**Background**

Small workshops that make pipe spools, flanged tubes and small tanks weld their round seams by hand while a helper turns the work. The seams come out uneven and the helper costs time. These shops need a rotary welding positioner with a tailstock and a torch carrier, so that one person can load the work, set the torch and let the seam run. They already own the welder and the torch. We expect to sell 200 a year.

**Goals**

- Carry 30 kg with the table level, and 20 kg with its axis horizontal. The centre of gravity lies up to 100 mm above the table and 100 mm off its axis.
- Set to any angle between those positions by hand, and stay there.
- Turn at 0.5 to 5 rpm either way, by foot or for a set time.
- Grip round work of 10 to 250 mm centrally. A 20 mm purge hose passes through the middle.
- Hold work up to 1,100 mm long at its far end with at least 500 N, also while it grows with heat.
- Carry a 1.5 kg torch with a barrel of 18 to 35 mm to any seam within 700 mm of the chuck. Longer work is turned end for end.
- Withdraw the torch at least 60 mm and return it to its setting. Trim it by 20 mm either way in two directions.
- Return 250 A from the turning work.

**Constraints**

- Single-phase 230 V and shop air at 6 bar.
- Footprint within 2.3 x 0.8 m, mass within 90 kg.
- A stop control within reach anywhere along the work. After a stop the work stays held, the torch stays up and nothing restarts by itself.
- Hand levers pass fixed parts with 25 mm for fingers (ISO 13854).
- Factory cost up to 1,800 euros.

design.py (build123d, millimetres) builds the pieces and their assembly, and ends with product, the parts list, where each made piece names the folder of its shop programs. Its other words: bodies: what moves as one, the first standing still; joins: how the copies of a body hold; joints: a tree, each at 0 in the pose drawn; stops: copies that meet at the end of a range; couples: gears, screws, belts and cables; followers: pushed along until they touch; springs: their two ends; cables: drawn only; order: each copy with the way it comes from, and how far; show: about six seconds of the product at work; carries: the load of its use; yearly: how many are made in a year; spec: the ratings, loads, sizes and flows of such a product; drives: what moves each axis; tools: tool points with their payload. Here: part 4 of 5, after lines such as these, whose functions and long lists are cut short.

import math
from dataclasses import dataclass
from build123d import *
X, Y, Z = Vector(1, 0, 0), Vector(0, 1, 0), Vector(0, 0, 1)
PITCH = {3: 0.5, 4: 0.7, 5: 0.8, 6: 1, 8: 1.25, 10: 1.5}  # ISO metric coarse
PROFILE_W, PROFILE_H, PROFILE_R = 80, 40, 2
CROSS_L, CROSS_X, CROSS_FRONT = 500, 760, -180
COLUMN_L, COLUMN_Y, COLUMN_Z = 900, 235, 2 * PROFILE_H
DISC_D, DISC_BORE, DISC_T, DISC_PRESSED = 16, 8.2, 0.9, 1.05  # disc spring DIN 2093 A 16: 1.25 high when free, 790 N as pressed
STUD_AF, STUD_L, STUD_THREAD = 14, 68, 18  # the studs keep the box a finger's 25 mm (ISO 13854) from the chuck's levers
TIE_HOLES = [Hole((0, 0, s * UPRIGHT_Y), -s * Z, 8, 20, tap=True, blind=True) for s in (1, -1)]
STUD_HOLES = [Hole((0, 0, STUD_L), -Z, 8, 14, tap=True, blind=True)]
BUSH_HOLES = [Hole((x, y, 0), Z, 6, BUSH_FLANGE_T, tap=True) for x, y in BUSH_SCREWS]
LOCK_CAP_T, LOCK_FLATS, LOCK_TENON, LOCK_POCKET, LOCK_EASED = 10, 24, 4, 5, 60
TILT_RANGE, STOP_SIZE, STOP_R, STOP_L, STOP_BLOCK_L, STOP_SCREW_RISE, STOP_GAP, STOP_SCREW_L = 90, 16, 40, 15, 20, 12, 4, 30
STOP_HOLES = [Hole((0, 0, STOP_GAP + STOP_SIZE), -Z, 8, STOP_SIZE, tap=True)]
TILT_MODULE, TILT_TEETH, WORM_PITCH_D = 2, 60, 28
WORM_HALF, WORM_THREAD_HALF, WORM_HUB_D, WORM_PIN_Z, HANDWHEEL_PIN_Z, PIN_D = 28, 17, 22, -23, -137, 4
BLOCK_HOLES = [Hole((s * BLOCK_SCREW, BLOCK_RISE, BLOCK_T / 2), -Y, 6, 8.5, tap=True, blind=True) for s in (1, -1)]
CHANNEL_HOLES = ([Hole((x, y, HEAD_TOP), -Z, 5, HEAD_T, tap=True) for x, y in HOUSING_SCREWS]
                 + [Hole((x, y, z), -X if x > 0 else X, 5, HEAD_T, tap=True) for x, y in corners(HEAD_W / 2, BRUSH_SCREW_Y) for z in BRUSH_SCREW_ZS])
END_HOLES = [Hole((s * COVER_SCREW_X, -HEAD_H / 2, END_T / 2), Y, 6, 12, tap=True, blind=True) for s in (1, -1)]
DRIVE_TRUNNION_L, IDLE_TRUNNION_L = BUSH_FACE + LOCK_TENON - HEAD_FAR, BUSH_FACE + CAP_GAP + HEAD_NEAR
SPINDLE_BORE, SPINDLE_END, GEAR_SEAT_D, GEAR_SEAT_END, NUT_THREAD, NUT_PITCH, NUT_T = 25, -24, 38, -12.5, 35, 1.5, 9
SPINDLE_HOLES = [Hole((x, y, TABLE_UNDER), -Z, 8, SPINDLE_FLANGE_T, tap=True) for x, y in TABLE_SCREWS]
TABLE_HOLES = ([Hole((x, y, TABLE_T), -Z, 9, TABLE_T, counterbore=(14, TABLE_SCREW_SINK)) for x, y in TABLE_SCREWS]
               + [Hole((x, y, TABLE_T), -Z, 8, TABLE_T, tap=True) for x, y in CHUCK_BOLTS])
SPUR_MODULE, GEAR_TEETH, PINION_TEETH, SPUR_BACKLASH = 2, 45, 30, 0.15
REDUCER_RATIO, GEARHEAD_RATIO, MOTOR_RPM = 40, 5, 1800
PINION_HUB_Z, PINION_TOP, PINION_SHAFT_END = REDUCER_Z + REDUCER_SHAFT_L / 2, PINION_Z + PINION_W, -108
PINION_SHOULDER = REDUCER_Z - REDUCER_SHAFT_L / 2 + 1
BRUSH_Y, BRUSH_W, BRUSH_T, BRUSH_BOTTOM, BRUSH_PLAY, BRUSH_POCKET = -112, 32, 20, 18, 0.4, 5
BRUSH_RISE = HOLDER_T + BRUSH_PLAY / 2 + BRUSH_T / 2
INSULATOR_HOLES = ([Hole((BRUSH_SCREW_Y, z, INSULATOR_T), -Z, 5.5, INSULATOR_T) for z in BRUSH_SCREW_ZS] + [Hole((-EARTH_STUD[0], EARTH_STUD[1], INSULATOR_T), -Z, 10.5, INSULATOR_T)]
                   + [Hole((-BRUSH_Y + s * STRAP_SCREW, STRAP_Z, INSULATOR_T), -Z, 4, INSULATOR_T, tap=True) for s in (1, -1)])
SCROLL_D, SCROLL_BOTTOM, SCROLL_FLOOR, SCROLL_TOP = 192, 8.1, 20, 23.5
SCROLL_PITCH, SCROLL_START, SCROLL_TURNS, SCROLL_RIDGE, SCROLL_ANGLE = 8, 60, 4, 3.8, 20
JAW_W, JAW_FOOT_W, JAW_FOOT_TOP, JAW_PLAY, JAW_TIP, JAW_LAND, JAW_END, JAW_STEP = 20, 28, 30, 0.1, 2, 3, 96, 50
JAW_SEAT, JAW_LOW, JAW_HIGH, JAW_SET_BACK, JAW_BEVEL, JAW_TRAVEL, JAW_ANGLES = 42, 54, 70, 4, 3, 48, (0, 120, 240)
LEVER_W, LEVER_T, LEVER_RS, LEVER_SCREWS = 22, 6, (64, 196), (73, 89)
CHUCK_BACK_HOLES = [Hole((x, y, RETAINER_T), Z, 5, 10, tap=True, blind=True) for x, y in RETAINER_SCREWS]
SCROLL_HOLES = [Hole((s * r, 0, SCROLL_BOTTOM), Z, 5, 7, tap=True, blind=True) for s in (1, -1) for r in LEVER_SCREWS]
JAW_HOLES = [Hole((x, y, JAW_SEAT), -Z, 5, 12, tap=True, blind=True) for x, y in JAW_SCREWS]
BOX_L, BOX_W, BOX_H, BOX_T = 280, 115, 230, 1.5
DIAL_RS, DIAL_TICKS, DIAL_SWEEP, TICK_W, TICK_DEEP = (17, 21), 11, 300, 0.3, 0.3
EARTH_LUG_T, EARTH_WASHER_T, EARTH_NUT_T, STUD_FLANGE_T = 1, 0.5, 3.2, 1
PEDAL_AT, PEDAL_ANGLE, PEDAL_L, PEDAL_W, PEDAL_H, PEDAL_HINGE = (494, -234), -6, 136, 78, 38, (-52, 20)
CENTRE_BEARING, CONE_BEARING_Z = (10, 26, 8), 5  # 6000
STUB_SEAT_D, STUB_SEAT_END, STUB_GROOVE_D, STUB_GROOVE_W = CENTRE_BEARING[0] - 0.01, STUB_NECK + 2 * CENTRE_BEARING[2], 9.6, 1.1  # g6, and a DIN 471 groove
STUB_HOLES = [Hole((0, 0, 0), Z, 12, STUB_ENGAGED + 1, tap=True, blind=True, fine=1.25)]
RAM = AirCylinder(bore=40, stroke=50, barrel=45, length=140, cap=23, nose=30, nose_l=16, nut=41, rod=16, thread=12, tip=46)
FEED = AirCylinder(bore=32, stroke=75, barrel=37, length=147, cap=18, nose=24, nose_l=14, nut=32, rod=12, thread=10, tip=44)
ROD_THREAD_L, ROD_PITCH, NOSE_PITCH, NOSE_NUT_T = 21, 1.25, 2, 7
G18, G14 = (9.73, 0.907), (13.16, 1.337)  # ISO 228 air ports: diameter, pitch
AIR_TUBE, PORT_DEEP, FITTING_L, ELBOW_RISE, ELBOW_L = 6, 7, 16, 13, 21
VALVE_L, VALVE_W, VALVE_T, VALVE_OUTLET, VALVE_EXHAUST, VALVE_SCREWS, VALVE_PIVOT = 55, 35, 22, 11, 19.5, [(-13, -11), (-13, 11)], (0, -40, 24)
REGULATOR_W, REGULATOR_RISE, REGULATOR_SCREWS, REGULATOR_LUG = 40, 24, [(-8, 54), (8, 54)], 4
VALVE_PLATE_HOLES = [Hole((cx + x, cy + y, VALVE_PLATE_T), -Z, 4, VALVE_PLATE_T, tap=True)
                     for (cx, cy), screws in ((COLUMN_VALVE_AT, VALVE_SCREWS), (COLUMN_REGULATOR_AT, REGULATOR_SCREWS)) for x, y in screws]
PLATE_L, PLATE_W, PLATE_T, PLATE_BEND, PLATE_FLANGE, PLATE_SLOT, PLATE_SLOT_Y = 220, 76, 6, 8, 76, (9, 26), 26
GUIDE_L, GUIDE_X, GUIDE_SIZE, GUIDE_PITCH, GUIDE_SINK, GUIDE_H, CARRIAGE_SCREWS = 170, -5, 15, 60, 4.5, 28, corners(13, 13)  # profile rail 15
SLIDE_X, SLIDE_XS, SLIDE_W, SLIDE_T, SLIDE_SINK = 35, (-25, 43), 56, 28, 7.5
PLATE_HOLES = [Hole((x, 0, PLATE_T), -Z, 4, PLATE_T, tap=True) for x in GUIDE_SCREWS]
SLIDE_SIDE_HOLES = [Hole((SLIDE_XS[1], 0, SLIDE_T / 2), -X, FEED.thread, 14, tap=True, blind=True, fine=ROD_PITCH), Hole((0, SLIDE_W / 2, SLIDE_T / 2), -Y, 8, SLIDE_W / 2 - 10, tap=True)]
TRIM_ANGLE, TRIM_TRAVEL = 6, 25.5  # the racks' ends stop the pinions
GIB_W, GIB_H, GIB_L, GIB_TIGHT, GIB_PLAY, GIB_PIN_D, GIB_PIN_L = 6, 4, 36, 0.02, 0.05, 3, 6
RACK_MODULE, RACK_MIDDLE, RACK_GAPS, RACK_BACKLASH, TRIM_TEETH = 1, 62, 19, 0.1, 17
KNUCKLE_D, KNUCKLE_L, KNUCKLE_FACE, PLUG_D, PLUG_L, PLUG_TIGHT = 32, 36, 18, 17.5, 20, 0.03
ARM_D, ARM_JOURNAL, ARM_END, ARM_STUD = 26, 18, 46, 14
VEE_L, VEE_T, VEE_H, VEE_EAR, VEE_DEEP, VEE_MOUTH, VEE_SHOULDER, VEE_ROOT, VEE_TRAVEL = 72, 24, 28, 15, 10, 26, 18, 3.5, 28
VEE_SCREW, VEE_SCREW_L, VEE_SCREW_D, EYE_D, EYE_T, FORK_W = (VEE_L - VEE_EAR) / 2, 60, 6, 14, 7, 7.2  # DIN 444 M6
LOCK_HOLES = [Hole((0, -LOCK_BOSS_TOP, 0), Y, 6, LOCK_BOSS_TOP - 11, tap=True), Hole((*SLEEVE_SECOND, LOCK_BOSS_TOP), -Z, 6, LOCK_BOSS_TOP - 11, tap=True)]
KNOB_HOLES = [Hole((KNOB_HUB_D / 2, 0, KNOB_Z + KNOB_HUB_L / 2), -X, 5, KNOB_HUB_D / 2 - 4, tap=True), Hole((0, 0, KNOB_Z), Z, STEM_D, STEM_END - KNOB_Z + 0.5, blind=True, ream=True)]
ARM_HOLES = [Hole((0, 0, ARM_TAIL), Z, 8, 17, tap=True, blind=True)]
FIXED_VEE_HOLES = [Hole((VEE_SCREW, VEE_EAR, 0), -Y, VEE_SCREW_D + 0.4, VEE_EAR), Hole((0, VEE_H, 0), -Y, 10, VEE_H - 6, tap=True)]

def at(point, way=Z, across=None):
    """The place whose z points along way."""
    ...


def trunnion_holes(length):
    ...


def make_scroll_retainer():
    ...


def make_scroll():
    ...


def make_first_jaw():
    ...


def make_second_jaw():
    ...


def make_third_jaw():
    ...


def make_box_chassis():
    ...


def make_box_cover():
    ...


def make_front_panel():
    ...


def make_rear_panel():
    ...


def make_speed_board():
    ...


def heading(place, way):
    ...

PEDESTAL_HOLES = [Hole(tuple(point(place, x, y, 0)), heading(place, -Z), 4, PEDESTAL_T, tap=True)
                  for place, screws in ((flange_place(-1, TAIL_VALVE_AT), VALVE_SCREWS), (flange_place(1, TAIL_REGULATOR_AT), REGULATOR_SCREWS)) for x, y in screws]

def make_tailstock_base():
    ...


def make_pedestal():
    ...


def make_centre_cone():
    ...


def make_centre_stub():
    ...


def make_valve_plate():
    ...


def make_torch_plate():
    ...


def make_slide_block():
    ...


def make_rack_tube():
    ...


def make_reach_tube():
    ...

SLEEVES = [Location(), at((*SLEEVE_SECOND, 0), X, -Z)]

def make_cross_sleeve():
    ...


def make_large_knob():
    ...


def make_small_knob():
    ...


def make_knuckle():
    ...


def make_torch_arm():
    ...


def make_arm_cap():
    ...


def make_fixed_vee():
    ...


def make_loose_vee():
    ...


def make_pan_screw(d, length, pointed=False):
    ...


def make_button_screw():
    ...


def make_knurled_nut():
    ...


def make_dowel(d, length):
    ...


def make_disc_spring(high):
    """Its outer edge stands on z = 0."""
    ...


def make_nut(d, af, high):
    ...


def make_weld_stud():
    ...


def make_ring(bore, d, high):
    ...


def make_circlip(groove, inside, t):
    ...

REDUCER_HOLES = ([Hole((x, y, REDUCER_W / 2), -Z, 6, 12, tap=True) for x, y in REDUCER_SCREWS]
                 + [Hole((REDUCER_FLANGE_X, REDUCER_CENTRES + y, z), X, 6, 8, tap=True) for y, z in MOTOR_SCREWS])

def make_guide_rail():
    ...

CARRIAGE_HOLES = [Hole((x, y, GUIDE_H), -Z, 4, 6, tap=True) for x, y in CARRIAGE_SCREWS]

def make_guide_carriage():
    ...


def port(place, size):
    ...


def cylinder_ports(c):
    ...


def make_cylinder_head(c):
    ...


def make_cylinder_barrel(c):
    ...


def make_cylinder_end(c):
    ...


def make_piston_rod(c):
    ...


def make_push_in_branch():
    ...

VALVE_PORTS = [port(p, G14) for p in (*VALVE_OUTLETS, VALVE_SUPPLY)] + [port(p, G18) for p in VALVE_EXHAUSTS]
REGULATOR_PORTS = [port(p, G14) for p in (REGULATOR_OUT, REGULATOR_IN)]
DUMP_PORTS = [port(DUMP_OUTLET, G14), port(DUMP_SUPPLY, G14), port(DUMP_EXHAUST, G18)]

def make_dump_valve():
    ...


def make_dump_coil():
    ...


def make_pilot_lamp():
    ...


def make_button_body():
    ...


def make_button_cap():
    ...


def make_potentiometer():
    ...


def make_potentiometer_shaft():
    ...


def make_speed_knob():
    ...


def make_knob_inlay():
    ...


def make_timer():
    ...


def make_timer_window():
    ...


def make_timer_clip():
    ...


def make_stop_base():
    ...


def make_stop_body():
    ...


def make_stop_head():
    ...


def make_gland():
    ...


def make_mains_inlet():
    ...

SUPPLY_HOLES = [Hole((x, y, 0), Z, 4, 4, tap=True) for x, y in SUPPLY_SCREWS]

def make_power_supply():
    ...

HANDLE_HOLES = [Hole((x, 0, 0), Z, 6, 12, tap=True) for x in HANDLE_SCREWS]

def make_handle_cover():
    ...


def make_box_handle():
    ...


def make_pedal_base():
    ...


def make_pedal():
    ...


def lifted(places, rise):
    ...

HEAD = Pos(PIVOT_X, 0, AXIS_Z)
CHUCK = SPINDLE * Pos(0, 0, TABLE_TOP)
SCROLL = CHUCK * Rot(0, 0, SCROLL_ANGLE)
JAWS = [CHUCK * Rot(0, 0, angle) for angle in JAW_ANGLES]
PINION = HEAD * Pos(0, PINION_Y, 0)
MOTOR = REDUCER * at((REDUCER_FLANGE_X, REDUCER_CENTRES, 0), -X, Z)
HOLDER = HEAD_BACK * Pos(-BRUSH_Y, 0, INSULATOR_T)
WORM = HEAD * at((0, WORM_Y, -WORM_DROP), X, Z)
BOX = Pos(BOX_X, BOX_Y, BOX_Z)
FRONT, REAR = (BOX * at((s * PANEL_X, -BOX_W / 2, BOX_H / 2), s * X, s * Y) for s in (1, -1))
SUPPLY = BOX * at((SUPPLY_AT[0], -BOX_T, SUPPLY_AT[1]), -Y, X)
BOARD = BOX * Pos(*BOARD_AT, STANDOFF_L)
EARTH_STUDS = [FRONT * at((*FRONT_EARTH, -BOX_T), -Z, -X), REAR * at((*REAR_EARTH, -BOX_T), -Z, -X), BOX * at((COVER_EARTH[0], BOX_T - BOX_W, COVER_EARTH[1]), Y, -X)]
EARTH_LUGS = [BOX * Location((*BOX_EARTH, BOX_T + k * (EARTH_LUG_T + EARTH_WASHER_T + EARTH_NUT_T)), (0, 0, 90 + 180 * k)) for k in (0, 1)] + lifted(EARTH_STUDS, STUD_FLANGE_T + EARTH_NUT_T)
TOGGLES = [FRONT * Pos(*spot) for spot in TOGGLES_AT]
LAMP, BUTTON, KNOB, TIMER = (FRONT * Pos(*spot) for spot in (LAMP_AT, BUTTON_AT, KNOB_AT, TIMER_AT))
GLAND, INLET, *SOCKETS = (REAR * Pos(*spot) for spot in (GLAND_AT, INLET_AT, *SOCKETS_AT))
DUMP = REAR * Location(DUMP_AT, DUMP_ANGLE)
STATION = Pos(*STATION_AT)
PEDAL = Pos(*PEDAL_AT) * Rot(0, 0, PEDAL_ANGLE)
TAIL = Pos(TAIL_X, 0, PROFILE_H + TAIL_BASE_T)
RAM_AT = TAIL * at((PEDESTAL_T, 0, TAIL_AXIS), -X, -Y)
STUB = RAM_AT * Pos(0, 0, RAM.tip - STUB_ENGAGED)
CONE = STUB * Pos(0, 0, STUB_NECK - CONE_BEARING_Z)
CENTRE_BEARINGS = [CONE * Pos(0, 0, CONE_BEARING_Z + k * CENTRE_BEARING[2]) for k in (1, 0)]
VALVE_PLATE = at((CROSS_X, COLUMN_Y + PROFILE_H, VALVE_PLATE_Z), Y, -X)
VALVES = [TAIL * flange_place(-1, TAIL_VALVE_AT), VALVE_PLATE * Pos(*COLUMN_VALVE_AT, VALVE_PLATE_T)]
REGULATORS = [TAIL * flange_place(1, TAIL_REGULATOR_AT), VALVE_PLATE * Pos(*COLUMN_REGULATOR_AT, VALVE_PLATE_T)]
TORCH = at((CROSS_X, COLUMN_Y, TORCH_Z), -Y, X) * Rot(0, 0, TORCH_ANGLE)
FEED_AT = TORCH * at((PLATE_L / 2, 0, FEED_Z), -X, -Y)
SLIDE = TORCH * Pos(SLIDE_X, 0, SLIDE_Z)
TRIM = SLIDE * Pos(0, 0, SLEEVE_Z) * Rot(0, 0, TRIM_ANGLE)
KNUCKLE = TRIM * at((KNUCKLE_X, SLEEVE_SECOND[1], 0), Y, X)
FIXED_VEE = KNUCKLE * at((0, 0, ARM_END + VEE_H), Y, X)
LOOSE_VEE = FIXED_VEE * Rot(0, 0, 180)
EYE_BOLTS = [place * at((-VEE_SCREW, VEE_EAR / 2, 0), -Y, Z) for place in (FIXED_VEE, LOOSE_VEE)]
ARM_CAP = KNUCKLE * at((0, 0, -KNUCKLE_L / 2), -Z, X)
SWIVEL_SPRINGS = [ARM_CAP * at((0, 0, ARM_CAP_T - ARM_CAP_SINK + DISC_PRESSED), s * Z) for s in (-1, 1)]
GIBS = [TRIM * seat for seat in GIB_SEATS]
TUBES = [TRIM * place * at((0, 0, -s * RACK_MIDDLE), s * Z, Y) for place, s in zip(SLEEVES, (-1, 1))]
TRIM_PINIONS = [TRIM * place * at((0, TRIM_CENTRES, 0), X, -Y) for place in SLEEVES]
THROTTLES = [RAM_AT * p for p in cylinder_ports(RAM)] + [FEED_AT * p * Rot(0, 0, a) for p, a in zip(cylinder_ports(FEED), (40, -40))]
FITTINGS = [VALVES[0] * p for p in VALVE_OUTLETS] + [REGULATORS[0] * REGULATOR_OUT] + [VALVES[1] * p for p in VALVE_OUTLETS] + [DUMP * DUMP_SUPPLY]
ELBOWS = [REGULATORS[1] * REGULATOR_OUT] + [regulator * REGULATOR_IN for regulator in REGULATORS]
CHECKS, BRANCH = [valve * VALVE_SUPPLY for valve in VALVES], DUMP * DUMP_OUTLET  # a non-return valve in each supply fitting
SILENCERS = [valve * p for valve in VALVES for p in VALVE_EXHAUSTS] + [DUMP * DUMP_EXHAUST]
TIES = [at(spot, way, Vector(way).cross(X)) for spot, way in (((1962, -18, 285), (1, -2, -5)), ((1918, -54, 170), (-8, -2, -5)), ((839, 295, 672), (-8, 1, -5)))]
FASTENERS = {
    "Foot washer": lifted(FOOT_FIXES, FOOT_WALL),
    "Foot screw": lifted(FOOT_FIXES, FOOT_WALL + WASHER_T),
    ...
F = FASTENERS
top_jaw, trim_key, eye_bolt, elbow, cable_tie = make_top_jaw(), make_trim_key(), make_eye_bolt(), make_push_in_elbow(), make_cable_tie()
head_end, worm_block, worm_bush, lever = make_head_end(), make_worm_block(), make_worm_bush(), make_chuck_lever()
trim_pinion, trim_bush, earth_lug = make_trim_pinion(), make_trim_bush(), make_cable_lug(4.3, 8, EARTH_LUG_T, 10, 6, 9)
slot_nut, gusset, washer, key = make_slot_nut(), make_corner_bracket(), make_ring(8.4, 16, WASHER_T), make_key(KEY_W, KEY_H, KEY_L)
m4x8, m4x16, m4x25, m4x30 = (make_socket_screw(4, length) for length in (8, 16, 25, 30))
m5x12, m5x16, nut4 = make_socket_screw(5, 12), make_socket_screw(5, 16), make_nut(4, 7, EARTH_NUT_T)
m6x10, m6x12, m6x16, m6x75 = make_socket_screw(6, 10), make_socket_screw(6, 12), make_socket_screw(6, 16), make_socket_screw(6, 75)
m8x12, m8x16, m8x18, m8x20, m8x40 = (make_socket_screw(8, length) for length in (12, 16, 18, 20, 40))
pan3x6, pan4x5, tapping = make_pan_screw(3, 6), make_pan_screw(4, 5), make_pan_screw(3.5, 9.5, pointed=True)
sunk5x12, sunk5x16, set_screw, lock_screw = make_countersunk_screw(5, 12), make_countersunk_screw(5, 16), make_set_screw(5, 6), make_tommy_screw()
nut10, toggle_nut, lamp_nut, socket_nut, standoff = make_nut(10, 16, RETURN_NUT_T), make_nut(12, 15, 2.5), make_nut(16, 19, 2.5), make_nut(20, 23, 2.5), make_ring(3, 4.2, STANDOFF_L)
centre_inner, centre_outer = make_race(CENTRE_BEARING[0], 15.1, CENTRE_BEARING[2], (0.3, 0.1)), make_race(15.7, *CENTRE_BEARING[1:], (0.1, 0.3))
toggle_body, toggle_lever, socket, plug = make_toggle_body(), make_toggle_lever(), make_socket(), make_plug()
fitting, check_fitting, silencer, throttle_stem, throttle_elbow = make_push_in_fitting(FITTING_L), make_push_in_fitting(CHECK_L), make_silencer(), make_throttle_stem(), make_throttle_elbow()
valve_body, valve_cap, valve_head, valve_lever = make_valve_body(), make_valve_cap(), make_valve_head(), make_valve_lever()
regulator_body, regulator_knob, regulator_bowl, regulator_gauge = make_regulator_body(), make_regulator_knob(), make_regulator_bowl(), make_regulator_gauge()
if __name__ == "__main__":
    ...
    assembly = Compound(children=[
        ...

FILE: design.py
        CHUCK * make_scroll_retainer(),  # Scroll retainer-1
        *[p * sunk5x16 for p in F["Retainer screw"]],  # Retainer screw
        *[p * m8x40 for p in F["Chuck bolt"]],  # Chuck bolt
        SCROLL * make_scroll(),  # Scroll-1
        *[SCROLL * Location((0, 0, SCROLL_BOTTOM - LEVER_T), (0, 0, a)) * lever for a in (0, 180)],  # Chuck lever
        *[p * sunk5x12 for p in F["Lever screw"]],  # Lever screw
        JAWS[0] * make_first_jaw(),  # First jaw-1
        JAWS[1] * make_second_jaw(),  # Second jaw-1
        JAWS[2] * make_third_jaw(),  # Third jaw-1
        *[p * top_jaw for p in JAWS],  # Top jaw
        *[p * m5x16 for p in F["Jaw screw"]],  # Jaw screw
        BOX * make_box_chassis(),  # Box chassis-1
        BOX * make_box_cover(),  # Box cover-1
        FRONT * make_front_panel(),  # Front panel-1
        REAR * make_rear_panel(),  # Rear panel-1
        BOX * Pos(0, -BOX_W / 2, BOX_H) * make_box_handle(),  # Box handle-1
        BOX * Pos(0, -BOX_W / 2, BOX_H) * make_handle_cover(),  # Handle cover-1
        *[p * m6x10 for p in F["Handle screw"]],  # Handle screw
        *[p * m8x12 for p in F["Box screw"]],  # Box screw
        *[p * tapping for p in F["Panel screw"]],  # Panel screw
        *[p * tapping for p in F["Box cover screw"]],  # Box cover screw
        SUPPLY * make_power_supply(),  # Power supply-1
        *[p * pan4x5 for p in F["Supply screw"]],  # Supply screw
        BOARD * make_speed_board(),  # Speed board-1
        *[p * standoff for p in F["Standoff"]],  # Standoff
        *[p * pan3x6 for p in F["Board screw"]],  # Board screw
        F["Earth screw"][0] * make_pan_screw(4, 12),  # Earth screw-1
        *[p * make_weld_stud() for p in EARTH_STUDS],  # Earth stud
        *[p * nut4 for p in F["Earth stud nut"]],  # Earth stud nut
        *[p * earth_lug for p in EARTH_LUGS],  # Earth lug
        *[p * make_ring(4.3, 8, EARTH_WASHER_T) for p in F["Earth washer"]],  # Earth washer
        *[p * nut4 for p in F["Earth nut"]],  # Earth nut
        *[p * toggle_body for p in TOGGLES],  # Toggle switch
        *[p * toggle_lever for p in TOGGLES],  # Toggle lever
        *[p * toggle_nut for p in F["Toggle nut"]],  # Toggle nut
        LAMP * make_pilot_lamp(),  # Pilot lamp-1
        BUTTON * make_button_body(),  # Reset button-1
        BUTTON * make_button_cap(),  # Reset button cap-1
        *[p * lamp_nut for p in F["Lamp nut"]],  # Lamp nut
        KNOB * make_potentiometer(),  # Potentiometer-1
        KNOB * make_potentiometer_shaft(),  # Potentiometer shaft-1
        KNOB * make_nut(8, 11, 2),  # Potentiometer nut-1
        KNOB * make_speed_knob(),  # Speed knob-1
        KNOB * make_knob_inlay(),  # Knob inlay-1
        TIMER * make_timer(),  # Timer-1
        TIMER * make_timer_window(),  # Timer window-1
        TIMER * make_timer_clip(),  # Timer clip-1
        STATION * make_stop_base(),  # Stop button base-1
        STATION * make_stop_body(),  # Stop button-1
        STATION * make_stop_head(),  # Stop button head-1
        DUMP * make_dump_valve(),  # Dump valve-1
        DUMP * make_dump_coil(),  # Dump valve coil-1
        *[p * m4x30 for p in F["Dump valve screw"]],  # Dump valve screw
        *[p * nut4 for p in F["Dump valve nut"]],  # Dump valve nut
        GLAND * make_gland(),  # Gland-1
        F["Gland nut"][0] * make_nut(12, 17, 4),  # Gland nut-1
        INLET * make_mains_inlet(),  # Mains inlet-1
        *[p * tapping for p in F["Inlet screw"]],  # Inlet screw
        SOCKETS[0] * socket,  # Motor socket-1
        SOCKETS[1] * socket,  # Trigger socket-1
        SOCKETS[2] * socket,  # Pedal socket-1
        SOCKETS[3] * socket,  # Stop socket-1
        *[p * socket_nut for p in F["Socket nut"]],  # Socket nut
        SOCKETS[0] * plug,  # Motor plug-1
        SOCKETS[2] * plug,  # Pedal plug-1
        SOCKETS[3] * plug,  # Stop plug-1
        PEDAL * make_pedal_base(),  # Pedal base-1
        PEDAL * make_pedal(),  # Pedal-1
        TAIL * make_tailstock_base(),  # Tailstock base-1
        TAIL * make_pedestal(),  # Pedestal-1
        *[p * washer for p in F["Tailstock washer"]],  # Tailstock washer
        *[p * m8x20 for p in F["Tailstock screw"]],  # Tailstock screw
        RAM_AT * make_cylinder_head(RAM),  # Ram head-1
        RAM_AT * make_cylinder_barrel(RAM),  # Ram barrel-1
        RAM_AT * make_cylinder_end(RAM),  # Ram end-1
        RAM_AT * make_piston_rod(RAM),  # Ram rod-1
        F["Ram nose nut"][0] * make_nut(RAM.nose, RAM.nut, NOSE_NUT_T),  # Ram nose nut-1
        F["Ram lock nut"][0] * make_nut(RAM.thread, 18, 6),  # Ram lock nut-1
        STUB * make_centre_stub(),  # Centre stub-1
        CONE * make_centre_cone(),  # Centre cone-1
        *[p * centre_inner for p in CENTRE_BEARINGS],  # Centre bearing inner ring
        *[p * centre_outer for p in CENTRE_BEARINGS],  # Centre bearing outer ring
        CONE * Pos(0, 0, CONE_BEARING_Z - 1.2) * make_circlip(27.2, 21.5, 1.2),  # Centre circlip-1
        STUB * Pos(0, 0, STUB_SEAT_END) * make_circlip(13.4, STUB_GROOVE_D, 1),  # Stub circlip-1
        VALVE_PLATE * make_valve_plate(),  # Valve plate-1
        *[p * m8x16 for p in F["Valve plate screw"]],  # Valve plate screw
        *[p * valve_body for p in VALVES],  # Valve body
        *[p * valve_cap for p in VALVES],  # Valve cap
        *[p * valve_head for p in VALVES],  # Valve head
        *[p * Pos(*VALVE_PIVOT) * valve_lever for p in VALVES],  # Valve lever
        *[p * m4x30 for p in F["Valve screw"]],  # Valve screw
        *[p * regulator_body for p in REGULATORS],  # Regulator body
        *[p * at((0, 0, REGULATOR_RISE), Y) * regulator_knob for p in REGULATORS],  # Regulator knob
        *[p * at((0, 0, REGULATOR_RISE), -Y) * regulator_bowl for p in REGULATORS],  # Regulator bowl
        *[p * regulator_gauge for p in lifted(REGULATORS, REGULATOR_RISE + REGULATOR_W / 2)],  # Regulator gauge
        *[p * m4x8 for p in F["Regulator screw"]],  # Regulator screw
        *[p * fitting for p in FITTINGS],  # Push-in fitting
        *[p * elbow for p in ELBOWS],  # Push-in elbow
        BRANCH * make_push_in_branch(),  # Push-in branch-1
        *[p * check_fitting for p in CHECKS],  # Check fitting
        *[p * cable_tie for p in TIES],  # Cable tie
        *[p * silencer for p in SILENCERS],  # Silencer
        *[p * throttle_stem for p in THROTTLES],  # Throttle stem
        *[p * throttle_elbow for p in THROTTLES],  # Throttle elbow
        TORCH * make_torch_plate(),  # Torch plate-1
        *[p * washer for p in F["Torch plate washer"]],  # Torch plate washer
        *[p * m8x18 for p in F["Torch plate screw"]],  # Torch plate screw
        FEED_AT * make_cylinder_head(FEED),  # Feed head-1
        FEED_AT * make_cylinder_barrel(FEED),  # Feed barrel-1
        FEED_AT * make_cylinder_end(FEED),  # Feed end-1
        FEED_AT * make_piston_rod(FEED),  # Feed rod-1
        F["Feed nose nut"][0] * make_nut(FEED.nose, FEED.nut, NOSE_NUT_T),  # Feed nose nut-1
        F["Feed lock nut"][0] * make_nut(FEED.thread, 16, 5),  # Feed lock nut-1
        TORCH * Pos(GUIDE_X, 0, PLATE_T) * make_guide_rail(),  # Guide rail-1
        *[p * m4x16 for p in F["Guide screw"]],  # Guide screw
        TORCH * Pos(SLIDE_X, 0, PLATE_T) * make_guide_carriage(),  # Guide carriage-1
        SLIDE * make_slide_block(),  # Slide block-1
        *[p * m4x25 for p in F["Carriage screw"]],  # Carriage screw
        F["Tube screw"][0] * m8x20,  # Tube screw-1
        TUBES[0] * make_rack_tube(),  # Rack tube-1
        TUBES[1] * make_reach_tube(),  # Reach tube-1
        TUBES[1] * at((-12, 0, PLUG_L / 2), X) * make_ring(2.4, PIN_D, 24),  # Knuckle pin-1
        TRIM * make_cross_sleeve(),  # Cross sleeve-1
        *[p * trim_key for p in GIBS],  # Trim key
        *[p * make_ring(1.8, GIB_PIN_D, GIB_PIN_L) for p in F["Key pin"]],  # Key pin
        *[p * trim_pinion for p in TRIM_PINIONS],  # Trim pinion
        *[p * trim_bush for p in TRIM_PINIONS],  # Trim bush
        TRIM_PINIONS[0] * make_large_knob(),  # Large knob-1
        TRIM_PINIONS[1] * make_small_knob(),  # Small knob-1
        *[p * set_screw for p in F["Knob screw"]],  # Knob screw
        *[p * lock_screw for p in F["Lock screw"]],  # Lock screw
        KNUCKLE * make_knuckle(),  # Knuckle-1
        KNUCKLE * make_torch_arm(),  # Torch arm-1
        ARM_CAP * make_arm_cap(),  # Arm cap-1
        *[p * make_disc_spring(DISC_PRESSED) for p in SWIVEL_SPRINGS],  # Swivel spring
        F["Arm screw"][0] * make_button_screw(),  # Arm screw-1
        FIXED_VEE * make_fixed_vee(),  # Fixed vee-1
        LOOSE_VEE * make_loose_vee(),  # Loose vee-1
        EYE_BOLTS[0] * eye_bolt,  # Clamp screw-1
        EYE_BOLTS[1] * eye_bolt,  # Fulcrum screw-1
        *[p * make_dowel(VEE_SCREW_D, VEE_T) for p in F["Vee pin"]],  # Vee pin
        *[p * make_knurled_nut() for p in F["Clamp nut"]],  # Clamp nut
    ])


# ---------------------------------------------------------------- product

def copies(name, *numbers):
    """Copies by number, or all copies of a fastener."""
    return [f"{name}-{k}" for k in numbers or range(1, len(FASTENERS[name]) + 1)]


def each(*names):
    return [f"{name}-1" for name in names]


def thread(d, pitch, start, end, male=False):
    return {"male": male, "d": d, "pitch": pitch, "from": list(start), "to": list(end)}


def axial(d, pitch, z0, z1, male=False):
    return [thread(d, pitch, (0, 0, z0), (0, 0, z1), male)]


def tapped(holes):
    return [thread(h.d, h.pitch, h.at, Vector(h.at) + h.way * h.depth) for h in holes if h.tap]


def made(name, material, finish, threads=(), **more):
    return {name: {"folder": name.lower().replace(" ", "_"), "material": material, "finish": finish, **({"threads": list(threads)} if threads else {}), **more}}


def bought(unit, parts, threads=None, **more):
    """The parts of one bought unit, each as name: (material, finish, grams)."""
    return {name: {"bought": unit, "material": material, "finish": finish, "grams": grams, **({"threads": threads[name]} if name in (threads or {}) else {}), **more}
            for name, (material, finish, grams) in parts.items()}


def standard(size, finish, *names, **more):
    return {name: {"bought": size, "finish": finish, **more} for name in names}


def air_cylinder(name, c, grams):
    ports = [tapped([port(p, G18)]) for p in cylinder_ports(c)]
    parts = {f"{name} head": ("aluminium", "#23262e paint", 0.2 * grams), f"{name} barrel": ("aluminium", "aluminium", 0.2 * grams),
             f"{name} end": ("aluminium", "#23262e paint", 0.25 * grams), f"{name} rod": ("steel", "chrome", 0.35 * grams)}
    threads = {f"{name} head": ports[0] + axial(c.nose, NOSE_PITCH, 0, c.nose_l, True), f"{name} end": ports[1], f"{name} rod": axial(c.thread, ROD_PITCH, c.tip - ROD_THREAD_L, c.tip, True)}
    return bought(f"round air cylinder {c.bore} x {c.stroke}, double acting, {round(0.6 * math.pi * c.bore ** 2 / 4)} N at 6 bar", parts, threads)


def thin_nut(name, d, pitch, high, grams):
    return bought(f"hex lock nut M{d}x{pitch}", {name: ("steel", "nickel", grams)}, {name: axial(d, pitch, 0, high)})


def eye_bolt_piece(name):
    return bought("eye bolt DIN 444 LB M6 x 60", {name: ("steel", "nickel", 17)}, {name: axial(VEE_SCREW_D, PITCH[VEE_SCREW_D], EYE_D, VEE_SCREW_L, True)})


def round_socket(name, pins):
    return bought(f"round screw-locking panel socket M20, {pins} pins, 250 V 10 A", {name: ("zinc", "nickel", 18)}, {name: axial(20, 1, -BOX_T, 11, True)})


def round_plug(name, pins):
    return bought(f"round screw-locking cable plug M20, {pins} contacts, 250 V 10 A, with cable clamp", {name: ("zinc", "nickel", 32)}, {name: axial(20, 1, 4, 11)})


BLUE, BOX_BLUE, DARK, ZINC = "#1f3a8c paint", "#2458b0 paint", "blackened steel", "zinc steel"
S235, C45, FREE, ALLOY = "mild steel S235", "steel C45", "free-cutting steel 11SMnPb30", "aluminium 6061-T6"
PROFILE_ALLOY, JAW_STEEL = "aluminium 6063-T6", "alloy steel 42CrMo4"

PIECES = {
    **made("Rail", PROFILE_ALLOY, "aluminium"), **made("Cross member", PROFILE_ALLOY, "aluminium"), **made("Column", PROFILE_ALLOY, "aluminium"),
    **made("Foot", S235, BLUE), **made("Near upright", S235, BLUE), **made("Far upright", S235, BLUE), **made("Stop pin", S235, BLUE), **made("Stop block", S235, BLUE, tapped(STOP_HOLES)),
    **made("Tie rod", FREE, DARK, tapped(TIE_HOLES)),
    **made("Box stud", FREE, DARK, tapped(STUD_HOLES) + axial(8, PITCH[8], -STUD_THREAD, -3, True)),
    **made("Pivot bush", "cast iron", DARK, tapped(BUSH_HOLES)), **made("Pivot cap", FREE, BLUE), **made("Lock cap", FREE, BLUE),
    **made("Worm block", ALLOY, "#23262e paint", tapped(BLOCK_HOLES)), **made("Worm shaft", C45, DARK), **made("Tilt worm", C45, "steel"),
    **made("Head channel", S235, BLUE, tapped(CHANNEL_HOLES)), **made("Head end", S235, BLUE, tapped(END_HOLES)), **made("Head cover", S235, BLUE),
    **made("Drive trunnion", "structural steel S355", "steel", tapped(trunnion_holes(DRIVE_TRUNNION_L))),
    **made("Idle trunnion", "structural steel S355", "steel", tapped(trunnion_holes(IDLE_TRUNNION_L))),
    **made("Bearing housing", S235, DARK), **made("Outer spacer", S235, "steel"), **made("Inner spacer", S235, "steel"),
    **made("Spindle", C45, DARK, tapped(SPINDLE_HOLES) + axial(NUT_THREAD, NUT_PITCH, SPINDLE_END, GEAR_SEAT_END - 3, True)),
    **made("Spindle gear", C45, "steel"), **made("Pinion", C45, "steel"),
    **made("Pinion shaft", C45, "steel", axial(10, PITCH[10], PINION_SHAFT_END, PINION_SHOULDER - 3, True)),
    **made("Table", S235, "#6f6d76 steel", tapped(TABLE_HOLES)),
    **made("Brush insulator", "phenolic laminate", "#b8892e plastic", tapped(INSULATOR_HOLES)), **made("Brush base", "steel DC01", ZINC), **made("Brush strap", "steel DC01", ZINC),
    **made("Brush spring", "stainless steel 304", "stainless steel"),
    **made("Chuck body", "cast iron", "#2f9e78 paint", tapped(CHUCK_BACK_HOLES)), **made("Scroll retainer", S235, DARK), **made("Scroll", JAW_STEEL, DARK, tapped(SCROLL_HOLES)),
    **made("Chuck lever", JAW_STEEL, DARK), **made("Top jaw", JAW_STEEL, DARK),

    **made("First jaw", JAW_STEEL, DARK, tapped(JAW_HOLES)), **made("Second jaw", JAW_STEEL, DARK, tapped(JAW_HOLES)), **made("Third jaw", JAW_STEEL, DARK, tapped(JAW_HOLES)),
    **made("Box chassis", "steel DC01", BOX_BLUE), **made("Box cover", "steel DC01", BOX_BLUE), **made("Rear panel", "steel DC01", BOX_BLUE), **made("Front panel", "stainless steel 304", "stainless steel"),
    **made("Speed board", "FR4", "green"),
    **made("Tailstock base", S235, BLUE), **made("Pedestal", S235, BLUE, tapped(PEDESTAL_HOLES)),
    **made("Centre stub", C45, DARK, tapped(STUB_HOLES)), **made("Centre cone", JAW_STEEL, DARK),
    **made("Valve plate", ALLOY, "aluminium", tapped(VALVE_PLATE_HOLES)), **made("Torch plate", S235, BLUE, tapped(PLATE_HOLES)), **made("Slide block", ALLOY, BLUE, tapped(SLIDE_SIDE_HOLES)),
    **made("Rack tube", C45, "chrome"), **made("Reach tube", C45, "chrome"), **made("Cross sleeve", "aluminium A356", "aluminium", tapped(LOCK_HOLES)), **made("Knuckle", "aluminium A356", "aluminium"),
    **made("Trim pinion", FREE, "steel"), **made("Trim bush", "brass C360", "brass"), **made("Trim key", "brass C360", "brass"),
    **made("Large knob", ALLOY, "aluminium", tapped(KNOB_HOLES)), **made("Small knob", ALLOY, "aluminium", tapped(KNOB_HOLES)),
    **made("Torch arm", FREE, "nickel", tapped(ARM_HOLES) + axial(10, PITCH[10], ARM_END + 2.5, ARM_END + ARM_STUD + 1, True)), **made("Arm cap", FREE, "nickel"),
    **made("Fixed vee", ALLOY, "aluminium", tapped(FIXED_VEE_HOLES)), **made("Loose vee", ALLOY, "aluminium"),

    **standard("ISO4762 M8x16", DARK, "Foot screw", "Table screw", "Valve plate screw"),
    **standard("ISO4762 M8x18", DARK, "Bracket floor screw", "Bracket wall screw", "Torch plate screw"), **standard("ISO7380 M8x20", ZINC, "Arm screw"),
    **standard("ISO4762 M8x20", DARK, "Tie rod screw", "Cap screw", "Tailstock screw", "Tube screw"),
    **standard("ISO4762 M8x12", ZINC, "Box screw"), **standard("ISO4762 M8x40", DARK, "Chuck bolt"),
    **standard("ISO4762 M6x10", ZINC, "Spring pilot", "Handle screw"), **standard("ISO4762 M6x12", DARK, "Bush screw", "Block screw"),
    **standard("ISO4762 M6x16", ZINC, "Cover screw", "Reducer screw"), **standard("ISO4762 M6x75", ZINC, "Motor screw"),
    **standard("ISO4762 M5x12", DARK, "Housing screw"), **standard("ISO4762 M5x16", DARK, "Insulator screw", "Jaw screw"), **standard("ISO4762 M4x8", ZINC, "Regulator screw"), **standard("ISO4762 M4x12", ZINC, "Strap screw"),
    **standard("ISO4762 M4x16", DARK, "Guide screw"), **standard("ISO4762 M4x25", DARK, "Carriage screw"), **standard("ISO4762 M4x30", DARK, "Valve screw", "Dump valve screw"),
    **standard("ISO10642 M5x12", DARK, "Lever screw"), **standard("ISO10642 M5x16", DARK, "Retainer screw"), **standard("ISO4026 M5x6", DARK, "Knob screw"),
    **standard("ISO7045 M3x6", ZINC, "Board screw"), **standard("ISO7045 M4x5", ZINC, "Supply screw"), **standard("ISO7045 M4x12", ZINC, "Earth screw"),
    **standard("TAPPING 3.5x9.5", ZINC, "Panel screw", "Box cover screw", "Inlet screw"), **standard("ISO4026 M8x30", DARK, "Stop screw"), **standard("ISO4035 M8", DARK, "Stop nut"),
    **standard("ISO4017 M10x50", "brass", "Return bolt", material="brass"), **standard("ISO4032 M10", "brass", "Return nut", material="brass"),
    **standard("ISO4032 M4", ZINC, "Earth nut", "Earth stud nut", "Dump valve nut"), **standard("ISO4032 M6", ZINC, "Spring pilot nut"), **standard("ISO4032 M8", DARK, "Stud nut"),
    **standard("ISO7040 M10", ZINC, "Pinion nut"), **standard("DIN466 M6", "nickel", "Clamp nut"), **standard("GLAND M12", "black plastic", "Gland"),
    **standard("ISO2338 5x16", "steel", "Cover dowel"), **standard("ISO2338 5x12", "steel", "Block dowel"), **standard("ISO2338 6x24", "steel", "Vee pin"),
    **standard("ISO4035 M12x1.25", ZINC, "Ram lock nut"), **standard("ISO4035 M10x1.25", ZINC, "Feed lock nut"),
    **standard("ISO7089 M8", ZINC, "Foot washer", "Bracket floor washer", "Bracket wall washer", "Tailstock washer", "Torch plate washer"), **standard("ISO7089 M10", ZINC, "Pinion washer", "Return washer"),
    **standard("STANDOFF M3x10", ZINC, "Standoff"), **standard("BEARING 6000", "steel", "Centre bearing inner ring", "Centre bearing outer ring"),
    **thin_nut("Ram nose nut", RAM.nose, NOSE_PITCH, NOSE_NUT_T, 40), **thin_nut("Feed nose nut", FEED.nose, NOSE_PITCH, NOSE_NUT_T, 23),
    **thin_nut("Toggle nut", 12, 1, 2.5, 1.6), **thin_nut("Lamp nut", 16, 1, 2.5, 2.2), **thin_nut("Potentiometer nut", 8, 0.75, 2, 0.9),
    **thin_nut("Socket nut", 20, 1, 2.5, 2.8), **thin_nut("Gland nut", 12, 1.5, 4, 4.5),
    **bought("T-slot nut for profile, slot 8, M8, steel", {"Slot nut": ("mild steel", ZINC, 12.6)}, {"Slot nut": axial(8, PITCH[8], 1.2, -6.4)}),
    **bought("corner bracket 40 x 40 x 28 for profile, slot 8, die-cast", {"Corner bracket": ("aluminium", "#8d8d90 aluminium", 40)}),
    **bought("self-locking shaft nut KMK 7, M35x1.5", {"Spindle nut": ("steel", "steel", 75)}, {"Spindle nut": axial(NUT_THREAD, NUT_PITCH, 0, NUT_T)}),
    **bought("ball bearing 6008-2Z, 40 x 68 x 15", {"Spindle bearing inner ring": ("bearing steel", "steel", 70), "Spindle bearing outer ring": ("bearing steel", "steel", 120)}),
    **bought("bore circlip DIN 472 68 x 2.5", {"Housing circlip": ("spring steel", DARK, 16)}, flexible=True),
    **bought("bore circlip DIN 472 26 x 1.2", {"Centre circlip": ("spring steel", DARK, 1.6)}, flexible=True),
    **bought("shaft circlip DIN 471 10 x 1, groove 9.6 x 1.1", {"Stub circlip": ("spring steel", DARK, 0.4)}, flexible=True),
    **bought("disc spring DIN 2093 A 16 x 8.2 x 0.9, 1.25 high when free", {"Lock spring": ("spring steel", DARK, 1.05)}),
    **bought("zinc-plated disc spring DIN 2093 A 16 x 8.2 x 0.9, 1.25 high when free", {"Swivel spring": ("spring steel", ZINC, 1.05)}),
    **bought("spring lock washer M10, DIN 127 B, 10.2 x 18.1 x 2.2", {"Return lock washer": ("spring steel", ZINC, 2.8)}),
    **bought("parallel key DIN6885 A 8 x 7 x 22", {"Wheel key": ("steel", "steel", 9)}), **bought("parallel key DIN6885 A 8 x 7 x 16", {"Spindle key": ("steel", "steel", 6)}),
    **bought("parallel key DIN6885 A 5 x 5 x 56", {"Pinion key": ("steel", "steel", 11)}), **bought("parallel key DIN6885 A 4 x 4 x 18", {"Gearhead key": ("steel", "steel", 2)}),
    **bought("slotted spring pin ISO 8752 4 x 20", {"Worm pin": ("spring steel", DARK, 1.3)}), **bought("slotted spring pin ISO 8752 4 x 30", {"Handwheel pin": ("spring steel", DARK, 1.9)}),
    **bought("slotted spring pin ISO 8752 4 x 24", {"Knuckle pin": ("spring steel", ZINC, 1.5)}), **bought("slotted spring pin ISO 8752 3 x 6", {"Key pin": ("spring steel", ZINC, 0.2)}),
    **bought("sintered bronze bush 15 x 21 x 15", {"Worm bush": ("sintered bronze SINT-A50, oil-soaked", "bronze", 16.8)}),
    **bought("single-direction thrust ball bearing 51102, 15 x 28 x 9, greased", {"Thrust washer": ("bearing steel", "steel", 8.9), "Thrust race": ("bearing steel", "steel", 15.1)}),
    **bought("throated worm wheel, module 2, 60 teeth, for a right-hand single-start worm of 28, bore 30 with keyway", {"Tilt wheel": ("phosphor bronze", "#5c4a30 bronze", 1580)}),
    **bought("spoked handwheel 125 with handle, bore 15", {"Handwheel": ("aluminium", "chrome", 240)}),
    **bought("tommy screw M6 x 16", {"Lock screw": ("steel", "chrome", 15)}, {"Lock screw": axial(6, 1, 0, -16, True)}),
    **eye_bolt_piece("Clamp screw"), **eye_bolt_piece("Fulcrum screw"),
    **bought("worm gear reducer size 030, 40:1, 21 N m, hollow shaft 14, flange for 90 mm gearhead",
             {"Reducer case": ("aluminium", "#a9adb3 paint", 850), "Reducer wheel": ("bronze", "bronze", 300), "Reducer worm": ("steel", "steel", 180)}, {"Reducer case": tapped(REDUCER_HOLES)}),
    **bought("spur gear reducer 5:1 with its brushed DC motor, 24 V 120 W 6.5 A 1800 rpm, 90 mm frame",
             {"Gearhead case": ("aluminium", "#3c3f48 paint", 750), "Gearhead shaft": ("steel", "steel", 500), "Motor stator": ("steel", "#b9bcc0 paint", 1500), "Motor rotor": ("steel and copper", "copper", 800)}),
    **bought("copper-graphite earth brush 20 x 32 x 58, 300 A, with three leads", {"Brush": ("copper", "copper", 205)}),
    **bought("angled cable lug 50 mm2, M10", {"Return lug": ("copper", "tin", 30)}), **bought("angled ring terminal M4", {"Earth lug": ("copper", "tin", 1.5)}),
    **bought("stainless weld stud M4 x 10, ISO 13918 PT, A2", {"Earth stud": ("stainless steel 304", "stainless steel", 1.1)}, {"Earth stud": axial(4, PITCH[4], STUD_FLANGE_T, 10, True)}),
    **bought("toothed lock washer DIN 6797 A, M4", {"Earth washer": ("spring steel", ZINC, 0.15)}),
    **bought("profile rail and carriage 15, standard, 170 long, 11.4 kN", {"Guide rail": ("steel", "steel", 245), "Guide carriage": ("steel", "steel", 180)}, {"Guide carriage": tapped(CARRIAGE_HOLES)}),
    **air_cylinder("Ram", RAM, 620), **air_cylinder("Feed", FEED, 400),
    **bought("hand lever air valve 5/2, G1/4, detented", {"Valve body": ("aluminium", "#9a9ca3 aluminium", 90), "Valve cap": ("pa6", "black plastic", 8), "Valve head": ("pa6", "black plastic", 45), "Valve lever": ("pa6", "black plastic", 20)},
             {"Valve body": tapped(VALVE_PORTS)}),
    **bought("air filter regulator G1/4, 0.5 to 8.5 bar, with gauge and reverse flow", {"Regulator body": ("aluminium", "aluminium", 130), "Regulator knob": ("pom", "black plastic", 20), "Regulator bowl": ("pc", "#dfe3e6 plastic", 25), "Regulator gauge": ("steel", "black paint", 50)},
             {"Regulator body": tapped(REGULATOR_PORTS)}),
    **bought("short brass push-in air fitting, male G1/4 for 6 mm tube", {"Push-in fitting": ("brass", "nickel", 14)}, {"Push-in fitting": axial(*G14, 0, -PORT_DEEP, True)}),
    **bought("push-in air fitting with non-return valve, male G1/4 for 6 mm tube", {"Check fitting": ("brass", "nickel", 22)}, {"Check fitting": axial(*G14, 0, -PORT_DEEP, True)}),
    **bought("push-in air Y branch, male G1/4 for two 6 mm tubes", {"Push-in branch": ("brass", "black plastic", 22)}, {"Push-in branch": axial(*G14, 0, -PORT_DEEP, True)}),
    **bought("pneumatic solenoid valve 3/2, G1/4, 24 V DC 3 W, closed at rest", {"Dump valve": ("aluminium", "#9a9ca3 aluminium", 99), "Dump valve coil": ("pa6", "black plastic", 83)}, {"Dump valve": tapped(DUMP_PORTS)}),
    **bought("white nylon cable tie, 2.5 wide", {"Cable tie": ("pa6", "white plastic", 0.25)}),
    **bought("low push-in air elbow, male G1/4 for 6 mm tube", {"Push-in elbow": ("brass", "black plastic", 16)}, {"Push-in elbow": axial(*G14, 0, -PORT_DEEP, True)}),
    **bought("sintered air silencer G1/8", {"Silencer": ("brass", "brass", 6)}, {"Silencer": axial(*G18, 0, -PORT_DEEP, True)}),
    **bought("one-way flow control elbow G1/8, 6 mm tube", {"Throttle stem": ("brass", "brass", 15), "Throttle elbow": ("pbt", "black plastic", 4)}, {"Throttle stem": axial(*G18, 0, -PORT_DEEP, True)}),
    **bought("slim enclosed power supply 24 V 200 W, 8.4 A, 194 x 55 x 26", {"Power supply": ("aluminium", "aluminium", 470)}, {"Power supply": tapped(SUPPLY_HOLES)}),
    **bought("bridge handle, 116 centres, M6", {"Box handle": ("pa6", "black plastic", 50), "Handle cover": ("abs", "chrome", 7)}, {"Box handle": tapped(HANDLE_HOLES)}),
    **bought("toggle switch M12, DPDT, 15 A 250 V", {"Toggle switch": ("brass", "nickel", 25), "Toggle lever": ("brass", "chrome", 5)}, {"Toggle switch": axial(12, 1, -BOX_T, 9.5, True)}),
    **bought("domed LED indicator lamp for a 16 mm hole, 24 V DC 15 mA, red plastic", {"Pilot lamp": ("pc", "#a3202c plastic", 9)}, {"Pilot lamp": axial(16, 1, 0, -14, True)}),
    **bought("panel push button 16 mm, momentary, 1 NO, 3 A, green", {"Reset button": ("pa6", "black plastic", 8), "Reset button cap": ("pc", "#1c5c48 plastic", 1)}, {"Reset button": axial(16, 1, 0, -14, True)}),
    **bought("rotary potentiometer 24 mm, 4.7k linear, D shaft, M8", {"Potentiometer": ("steel", ZINC, 16), "Potentiometer shaft": ("aluminium", "aluminium", 2)}, {"Potentiometer": axial(8, 0.75, -BOX_T, 6, True)}),
    **bought("control knob for shaft 6 mm D, 24 x 22, skirt 30, black", {"Speed knob": ("abs", "black plastic", 9), "Knob inlay": ("aluminium", "aluminium", 0.3)}),
    **bought("digital timer relay 48 x 48, 24 V DC, four digits, one-shot from its 24 V start input, 5 A contact", {"Timer": ("abs", "#8f8c86 plastic", 130), "Timer window": ("pc", "clear", 6)}),
    **bought("panel mounting clip for 48 x 48 instruments", {"Timer clip": ("pom", "black plastic", 7)}),
    **bought("emergency stop station 68 x 68, 40 mm head, twist release, 1 NC 10 A",
             {"Stop button base": ("pc", "black plastic", 60), "Stop button": ("pc", "yellow plastic", 75), "Stop button head": ("pa6", "red plastic", 20)}),
    **bought("IEC appliance inlet C14, 10 A 250 V, screwed, with 3.15 A fuse", {"Mains inlet": ("pa6", "black plastic", 18)}),
    **round_socket("Motor socket", 4), **round_socket("Trigger socket", 2), **round_socket("Pedal socket", 3), **round_socket("Stop socket", 5),
    **round_plug("Motor plug", 4), **round_plug("Pedal plug", 3), **round_plug("Stop plug", 5),  # none fits another
    **bought("foot switch, momentary, 10 A 250 V, 78 x 136, die-cast", {"Pedal base": ("aluminium", "#e8a90c paint", 210), "Pedal": ("aluminium", "#e8a90c paint", 110)}),
}

BEARING_OUTERS, BEARING_INNERS = copies("Spindle bearing outer ring", 1, 2), copies("Spindle bearing inner ring", 1, 2)
JAW_NAMES = ("First jaw", "Second jaw", "Third jaw")


def span(name, first, last):
    return copies(name, *range(first, last + 1))


BRACKET_FASTENERS = ("Bracket wall washer", "Bracket wall screw", "Bracket floor washer", "Bracket floor screw")


def bracket_set(first, last):
    return [copy for name in ("Corner bracket", *BRACKET_FASTENERS) for copy in span(name, first, last)]


def air_set(k):
    """The valve and regulator of the tailstock (1) or of the column (2)."""
    units = [f"{name}-{k}" for name in ("Valve body", "Valve cap", "Valve head", "Regulator body", "Regulator knob", "Regulator bowl", "Regulator gauge")]
    return units + [copy for name in ("Valve screw", "Regulator screw", "Silencer") for copy in copies(name, 2 * k - 1, 2 * k)]


BODIES = {
    "bed": [],
    "handwheel": each("Worm shaft", "Tilt worm", "Worm pin", "Handwheel", "Handwheel pin") + copies("Thrust race", 1, 2),
    "head": each("Head channel", "Drive trunnion", "Idle trunnion", "Tilt wheel", "Wheel key", "Head cover", "Bearing housing", "Outer spacer", "Housing circlip", "Reducer case", "Gearhead case", "Motor stator",
                 "Brush insulator", "Brush base", "Brush strap", "Brush spring", "Spring pilot", "Spring pilot nut", "Return bolt", "Return lug", "Return lock washer",
                 "Stop pin", "Pivot cap", "Lock cap", "Cap screw") + copies("Head end", 1, 2) + BEARING_OUTERS
            + [copy for name in ("Lock spring", "Cover dowel", "Cover screw", "Housing screw", "Reducer screw", "Motor screw", "Insulator screw", "Strap screw", "Return washer", "Return nut") for copy in copies(name)],
    "tilt lock": ["Cap screw-2"],
    "brush": each("Brush"),
    "table": each("Spindle", "Spindle key", "Spindle gear", "Spindle nut", "Inner spacer", "Table", "Chuck body", "Scroll retainer") + BEARING_INNERS + copies("Table screw") + copies("Chuck bolt") + copies("Retainer screw"),
    "pinion": each("Pinion", "Pinion shaft", "Pinion key", "Pinion washer", "Pinion nut", "Reducer wheel"),
    "reducer worm": each("Reducer worm", "Gearhead shaft", "Gearhead key"),
    "motor rotor": each("Motor rotor"),
    "scroll": each("Scroll") + copies("Chuck lever", 1, 2) + copies("Lever screw"),
    **{name.lower(): each(name) + copies("Top jaw", k) + copies("Jaw screw", 2 * k - 1, 2 * k) for k, name in enumerate(JAW_NAMES, 1)},
    "pedal": each("Pedal"),
    "speed knob": each("Speed knob", "Knob inlay", "Potentiometer shaft"),
    "tailstock": each("Tailstock base", "Pedestal", "Ram head", "Ram barrel", "Ram end", "Ram nose nut") + copies("Tailstock washer") + copies("Tailstock screw") + span("Slot nut", 5, 8)
                 + air_set(1) + span("Push-in fitting", 1, 3) + copies("Check fitting", 1) + copies("Push-in elbow", 2) + copies("Cable tie", 1, 2) + copies("Throttle stem", 1, 2) + copies("Throttle elbow", 1, 2),
    "ram": each("Ram rod", "Ram lock nut", "Centre stub", "Stub circlip") + copies("Centre bearing inner ring", 1, 2),
    "centre": each("Centre cone", "Centre circlip") + copies("Centre bearing outer ring", 1, 2),
    "ram lever": ["Valve lever-1"],
    "cross member": each("Cross member") + bracket_set(1, 4) + span("Slot nut", 9, 12) + span("Slot nut", 17, 20),
    "column": each("Column", "Valve plate") + bracket_set(5, 8) + span("Slot nut", 13, 16) + span("Slot nut", 21, 26)
              + copies("Valve plate screw") + air_set(2) + copies("Push-in fitting", 4, 5) + copies("Check fitting", 2) + copies("Push-in elbow", 1, 3) + copies("Cable tie", 3),
    "feed lever": ["Valve lever-2"],
    "torch bracket": each("Torch plate", "Feed head", "Feed barrel", "Feed end", "Feed nose nut", "Guide rail") + copies("Torch plate washer") + copies("Torch plate screw") + copies("Guide screw")
                     + span("Slot nut", 27, 28) + copies("Throttle stem", 3, 4) + copies("Throttle elbow", 3, 4),
    "torch slide": each("Feed rod", "Feed lock nut", "Guide carriage", "Slide block", "Tube screw", "Rack tube") + copies("Carriage screw"),
    "cross sleeve": each("Cross sleeve") + copies("Trim bush", 1, 2) + copies("Trim key", 1, 2) + copies("Key pin") + copies("Lock screw"),
    "cross knob": each("Trim pinion", "Large knob", "Knob screw"),
    "reach knob": ["Trim pinion-2", "Small knob-1", "Knob screw-2"],
    "reach tube": each("Reach tube", "Knuckle", "Knuckle pin"),
    "torch arm": each("Torch arm", "Arm cap", "Arm screw", "Fixed vee", "Vee pin") + copies("Swivel spring", 1, 2),
    "loose vee": ["Loose vee-1", "Vee pin-2"],
    "clamp screw": each("Clamp screw"),
    "fulcrum screw": each("Fulcrum screw"),
    "clamp nut": ["Clamp nut-1"],
    "fulcrum nut": ["Clamp nut-2"],
}


def joint(name, kind, base, moves, place, axis=Z, limits=None, **more):
    return {"name": name, "type": kind, "on": base, "moves": moves, "at": list(place.position), "axis": list(heading(place, axis)), **({"range": list(limits)} if limits else {}), **more}


VEE_TURNS, VEE_NUT_OFF, VEE_NUT_EASED = (360 * way / PITCH[VEE_SCREW_D] for way in (VEE_TRAVEL, VEE_SCREW_L - 1.5 * VEE_EAR, 2))
LOCK_SCREW_OUT = 360 * (20 - 2 * DISC_T - LOCK_CAP_T + LOCK_TENON) / PITCH[8]
KNOB_RATIO = 360 / (math.pi * RACK_MODULE * TRIM_TEETH)
KNOB_TURN = TRIM_TRAVEL * KNOB_RATIO
JOINTS = [
    joint("handwheel", "hinge", "bed", "handwheel", WORM, Z, (0, TILT_RANGE * TILT_TEETH), after={"tilt lock": LOCK_EASED}),
    joint("tilt", "hinge", "bed", "head", HEAD, Y, (0, TILT_RANGE), holds_by=["Lock cap-1", "Pivot bush-2"]),
    joint("tilt lock", "screw", "head", "tilt lock", FASTENERS["Cap screw"][1], Z, (0, LOCK_SCREW_OUT), pitch=PITCH[8], comes_out=True),
    joint("table", "hinge", "head", "table", HEAD),
    joint("pinion", "hinge", "head", "pinion", PINION),
    joint("reducer worm", "hinge", "head", "reducer worm", MOTOR),
    joint("motor rotor", "hinge", "head", "motor rotor", MOTOR),
    joint("brush", "slide", "head", "brush", HOLDER * Pos(0, BRUSH_BOTTOM, BRUSH_RISE), Y, (-10, 0)),
    joint("scroll", "hinge", "table", "scroll", CHUCK, -Z, (0, 360 * JAW_TRAVEL / SCROLL_PITCH)),
    *(joint(name.lower(), "slide", "table", name.lower(), place * Pos(JAW_STEP, 0, JAW_FOOT_TOP), X, (0, JAW_TRAVEL), comes_out=True) for name, place in zip(JAW_NAMES, JAWS)),
    joint("pedal", "hinge", "bed", "pedal", PEDAL * Pos(PEDAL_HINGE[0], 0, PEDAL_HINGE[1]), Y, (0, 2.8), holds_by=["Pedal-1", "Pedal base-1"]),
    joint("speed knob", "hinge", "bed", "speed knob", KNOB, -Z, (-DIAL_SWEEP / 2, DIAL_SWEEP / 2), holds_by=["Potentiometer shaft-1", "Potentiometer-1"]),
    joint("tailstock setting", "slide", "bed", "tailstock", TAIL, X, (-897, 250), comes_out=True, holds_by=["Slot nut-5", "Rail-1"]),
    joint("ram", "slide", "tailstock", "ram", RAM_AT, Z, (0, RAM.stroke)),
    joint("centre", "hinge", "ram", "centre", CONE),
    joint("ram lever", "hinge", "tailstock", "ram lever", VALVES[0] * Pos(*VALVE_PIVOT), -X, (0, 20), holds_by=["Valve lever-1", "Valve head-1"]),
    joint("column travel", "slide", "bed", "cross member", Pos(CROSS_X, 0, PROFILE_H), X, (-280, 897), comes_out=True, holds_by=["Slot nut-9", "Rail-1"]),
    joint("column reach", "slide", "cross member", "column", Pos(CROSS_X, COLUMN_Y, COLUMN_Z), Y, (-375, 110), comes_out=True, holds_by=["Slot nut-13", "Cross member-1"]),
    joint("feed lever", "hinge", "column", "feed lever", VALVES[1] * Pos(*VALVE_PIVOT), -X, (0, 20), holds_by=["Valve lever-2", "Valve head-2"]),
    joint("torch height", "slide", "column", "torch bracket", Pos(TORCH.position), Z, (-550, 280), comes_out=True, holds_by=["Slot nut-27", "Column-1"]),
    joint("torch feed", "slide", "torch bracket", "torch slide", FEED_AT, Z, (0, FEED.stroke)),
    joint("cross trim", "slide", "torch slide", "cross sleeve", TRIM, Z, (-TRIM_TRAVEL, TRIM_TRAVEL), holds_by=["Lock screw-1", "Rack tube-1"]),
    joint("cross knob", "hinge", "cross sleeve", "cross knob", TRIM_PINIONS[0], Z, (-KNOB_TURN, KNOB_TURN), holds_by=["Lock screw-1", "Rack tube-1"]),
    joint("reach trim", "slide", "cross sleeve", "reach tube", TRIM * SLEEVES[1], -Z, (-TRIM_TRAVEL, TRIM_TRAVEL), holds_by=["Lock screw-2", "Reach tube-1"]),
    joint("reach knob", "hinge", "cross sleeve", "reach knob", TRIM_PINIONS[1], Z, (-KNOB_TURN, KNOB_TURN), holds_by=["Lock screw-2", "Reach tube-1"]),
    joint("torch swivel", "hinge", "reach tube", "torch arm", KNUCKLE, holds_by=["Arm cap-1", "Knuckle-1"]),
    joint("clamp nut", "screw", "clamp screw", "clamp nut", FASTENERS["Clamp nut"][0], Z, (0, VEE_NUT_OFF), pitch=PITCH[VEE_SCREW_D], comes_out=True),
    joint("fulcrum nut", "screw", "fulcrum screw", "fulcrum nut", FASTENERS["Clamp nut"][1], Z, (0, VEE_NUT_OFF), pitch=PITCH[VEE_SCREW_D], comes_out=True, after={"torch swivel": 90}),
    # The two nuts draw the loose vee onto the torch, which is not part of the rig
    joint("torch clamp", "slide", "torch arm", "fulcrum screw", EYE_BOLTS[1], -Z, (0, VEE_TRAVEL), after={"clamp nut": VEE_TURNS, "fulcrum nut": VEE_TURNS}, holds_by="load"),
    joint("clamp screw", "hinge", "torch arm", "clamp screw", EYE_BOLTS[0], -X, (0, 180), after={"clamp nut": VEE_NUT_EASED}, holds_by=["Clamp nut-1", "Loose vee-1"]),
    joint("fulcrum screw", "hinge", "fulcrum screw", "loose vee", EYE_BOLTS[1], X, (0, 90), after={"clamp nut": VEE_NUT_EASED, "clamp screw": 90}, holds_by=["Clamp nut-1", "Loose vee-1"]),
]
COUPLES = [
    {"follows": "tilt", "drive": "handwheel", "ratio": 1 / TILT_TEETH, "between": ["Tilt wheel-1", "Tilt worm-1"]},
    {"follows": "pinion", "drive": "table", "ratio": -GEAR_TEETH / PINION_TEETH, "between": ["Pinion-1", "Spindle gear-1"]},
    {"follows": "reducer worm", "drive": "pinion", "ratio": REDUCER_RATIO, "between": ["Reducer worm-1", "Reducer wheel-1"], "unit": True},
    {"follows": "motor rotor", "drive": "reducer worm", "ratio": GEARHEAD_RATIO, "between": ["Motor rotor-1", "Gearhead shaft-1"], "unit": True},
    *({"follows": name.lower(), "drive": "scroll", "ratio": SCROLL_PITCH / 360, "between": [f"{name}-1", "Scroll-1"]} for name in JAW_NAMES),
    {"follows": "cross trim", "drive": "cross knob", "ratio": 1 / KNOB_RATIO, "between": ["Rack tube-1", "Trim pinion-1"]},
    {"follows": "reach trim", "drive": "reach knob", "ratio": 1 / KNOB_RATIO, "between": ["Reach tube-1", "Trim pinion-2"]},
]
# The screws on head, table and chuck, and the torch arm's screw and stud, are set with threadlocker; the tilt lock's and the top jaws' are not.
# The spindle's outer rings slide into their H7 bore, and the centre's inner rings onto their stub, between shoulder and circlip.
JOINS = [
    *([a, b, "weld"] for a, b in (("Near upright-1", "Foot-1"), ("Far upright-1", "Foot-2"), ("Stop block-1", "Near upright-1"), ("Stop block-2", "Near upright-1"),
                                  ("Stop pin-1", "Head end-2"), ("Head end-1", "Head channel-1"), ("Head end-2", "Head channel-1"),
                                  ("Drive trunnion-1", "Head end-1"), ("Idle trunnion-1", "Head end-2"), ("Pedestal-1", "Tailstock base-1"))),  # MIG fillet and plug welds
    *([stud, sheet, "weld"] for stud, sheet in zip(copies("Earth stud"), each("Front panel", "Rear panel", "Box cover"))),  # capacitor discharge
    *([ring, seat, "press"] for rings, seat in ((BEARING_INNERS, "Spindle-1"), (copies("Centre bearing outer ring", 1, 2), "Centre cone-1"),
                                                (copies("Trim bush", 1, 2) + copies("Trim key", 1, 2) + copies("Key pin"), "Cross sleeve-1"), (copies("Standoff"), "Box chassis-1"),
                                                (each("Worm pin", "Handwheel pin"), "Worm shaft-1")) for ring in rings),
    ["Worm pin-1", "Tilt worm-1", "press"], ["Handwheel pin-1", "Handwheel-1", "press"], ["Worm bush-1", "Worm block-1", "press"], ["Worm bush-2", "Worm block-2", "press"],
    ["Knuckle-1", "Reach tube-1", "press"], ["Knuckle pin-1", "Knuckle-1", "press"], ["Knuckle pin-1", "Reach tube-1", "press"],
    *([f"{pin}-{k}", f"{seat}-{k}", "press"] for pin, seat in (("Key pin", "Trim key"), ("Cover dowel", "Head end"), ("Block dowel", "Worm block")) for k in (1, 2)),
    ["Vee pin-1", "Fixed vee-1", "press"], ["Vee pin-2", "Loose vee-1", "press"],
    ["Speed knob-1", "Potentiometer shaft-1", "press"], ["Timer clip-1", "Timer-1", "clamp"],
    ["Housing circlip-1", "Bearing housing-1", "snap"], ["Centre circlip-1", "Centre cone-1", "snap"], ["Stub circlip-1", "Centre stub-1", "snap"],
]


def put(names, way=None, travel=60):
    names = [names] if isinstance(names, str) else names
    return {"put": names, **({"from": list(way), "travel": travel} if way is not None else {})}


def led(name, *moves):
    return {"put": [name], "path": [list(move) for move in moves]}
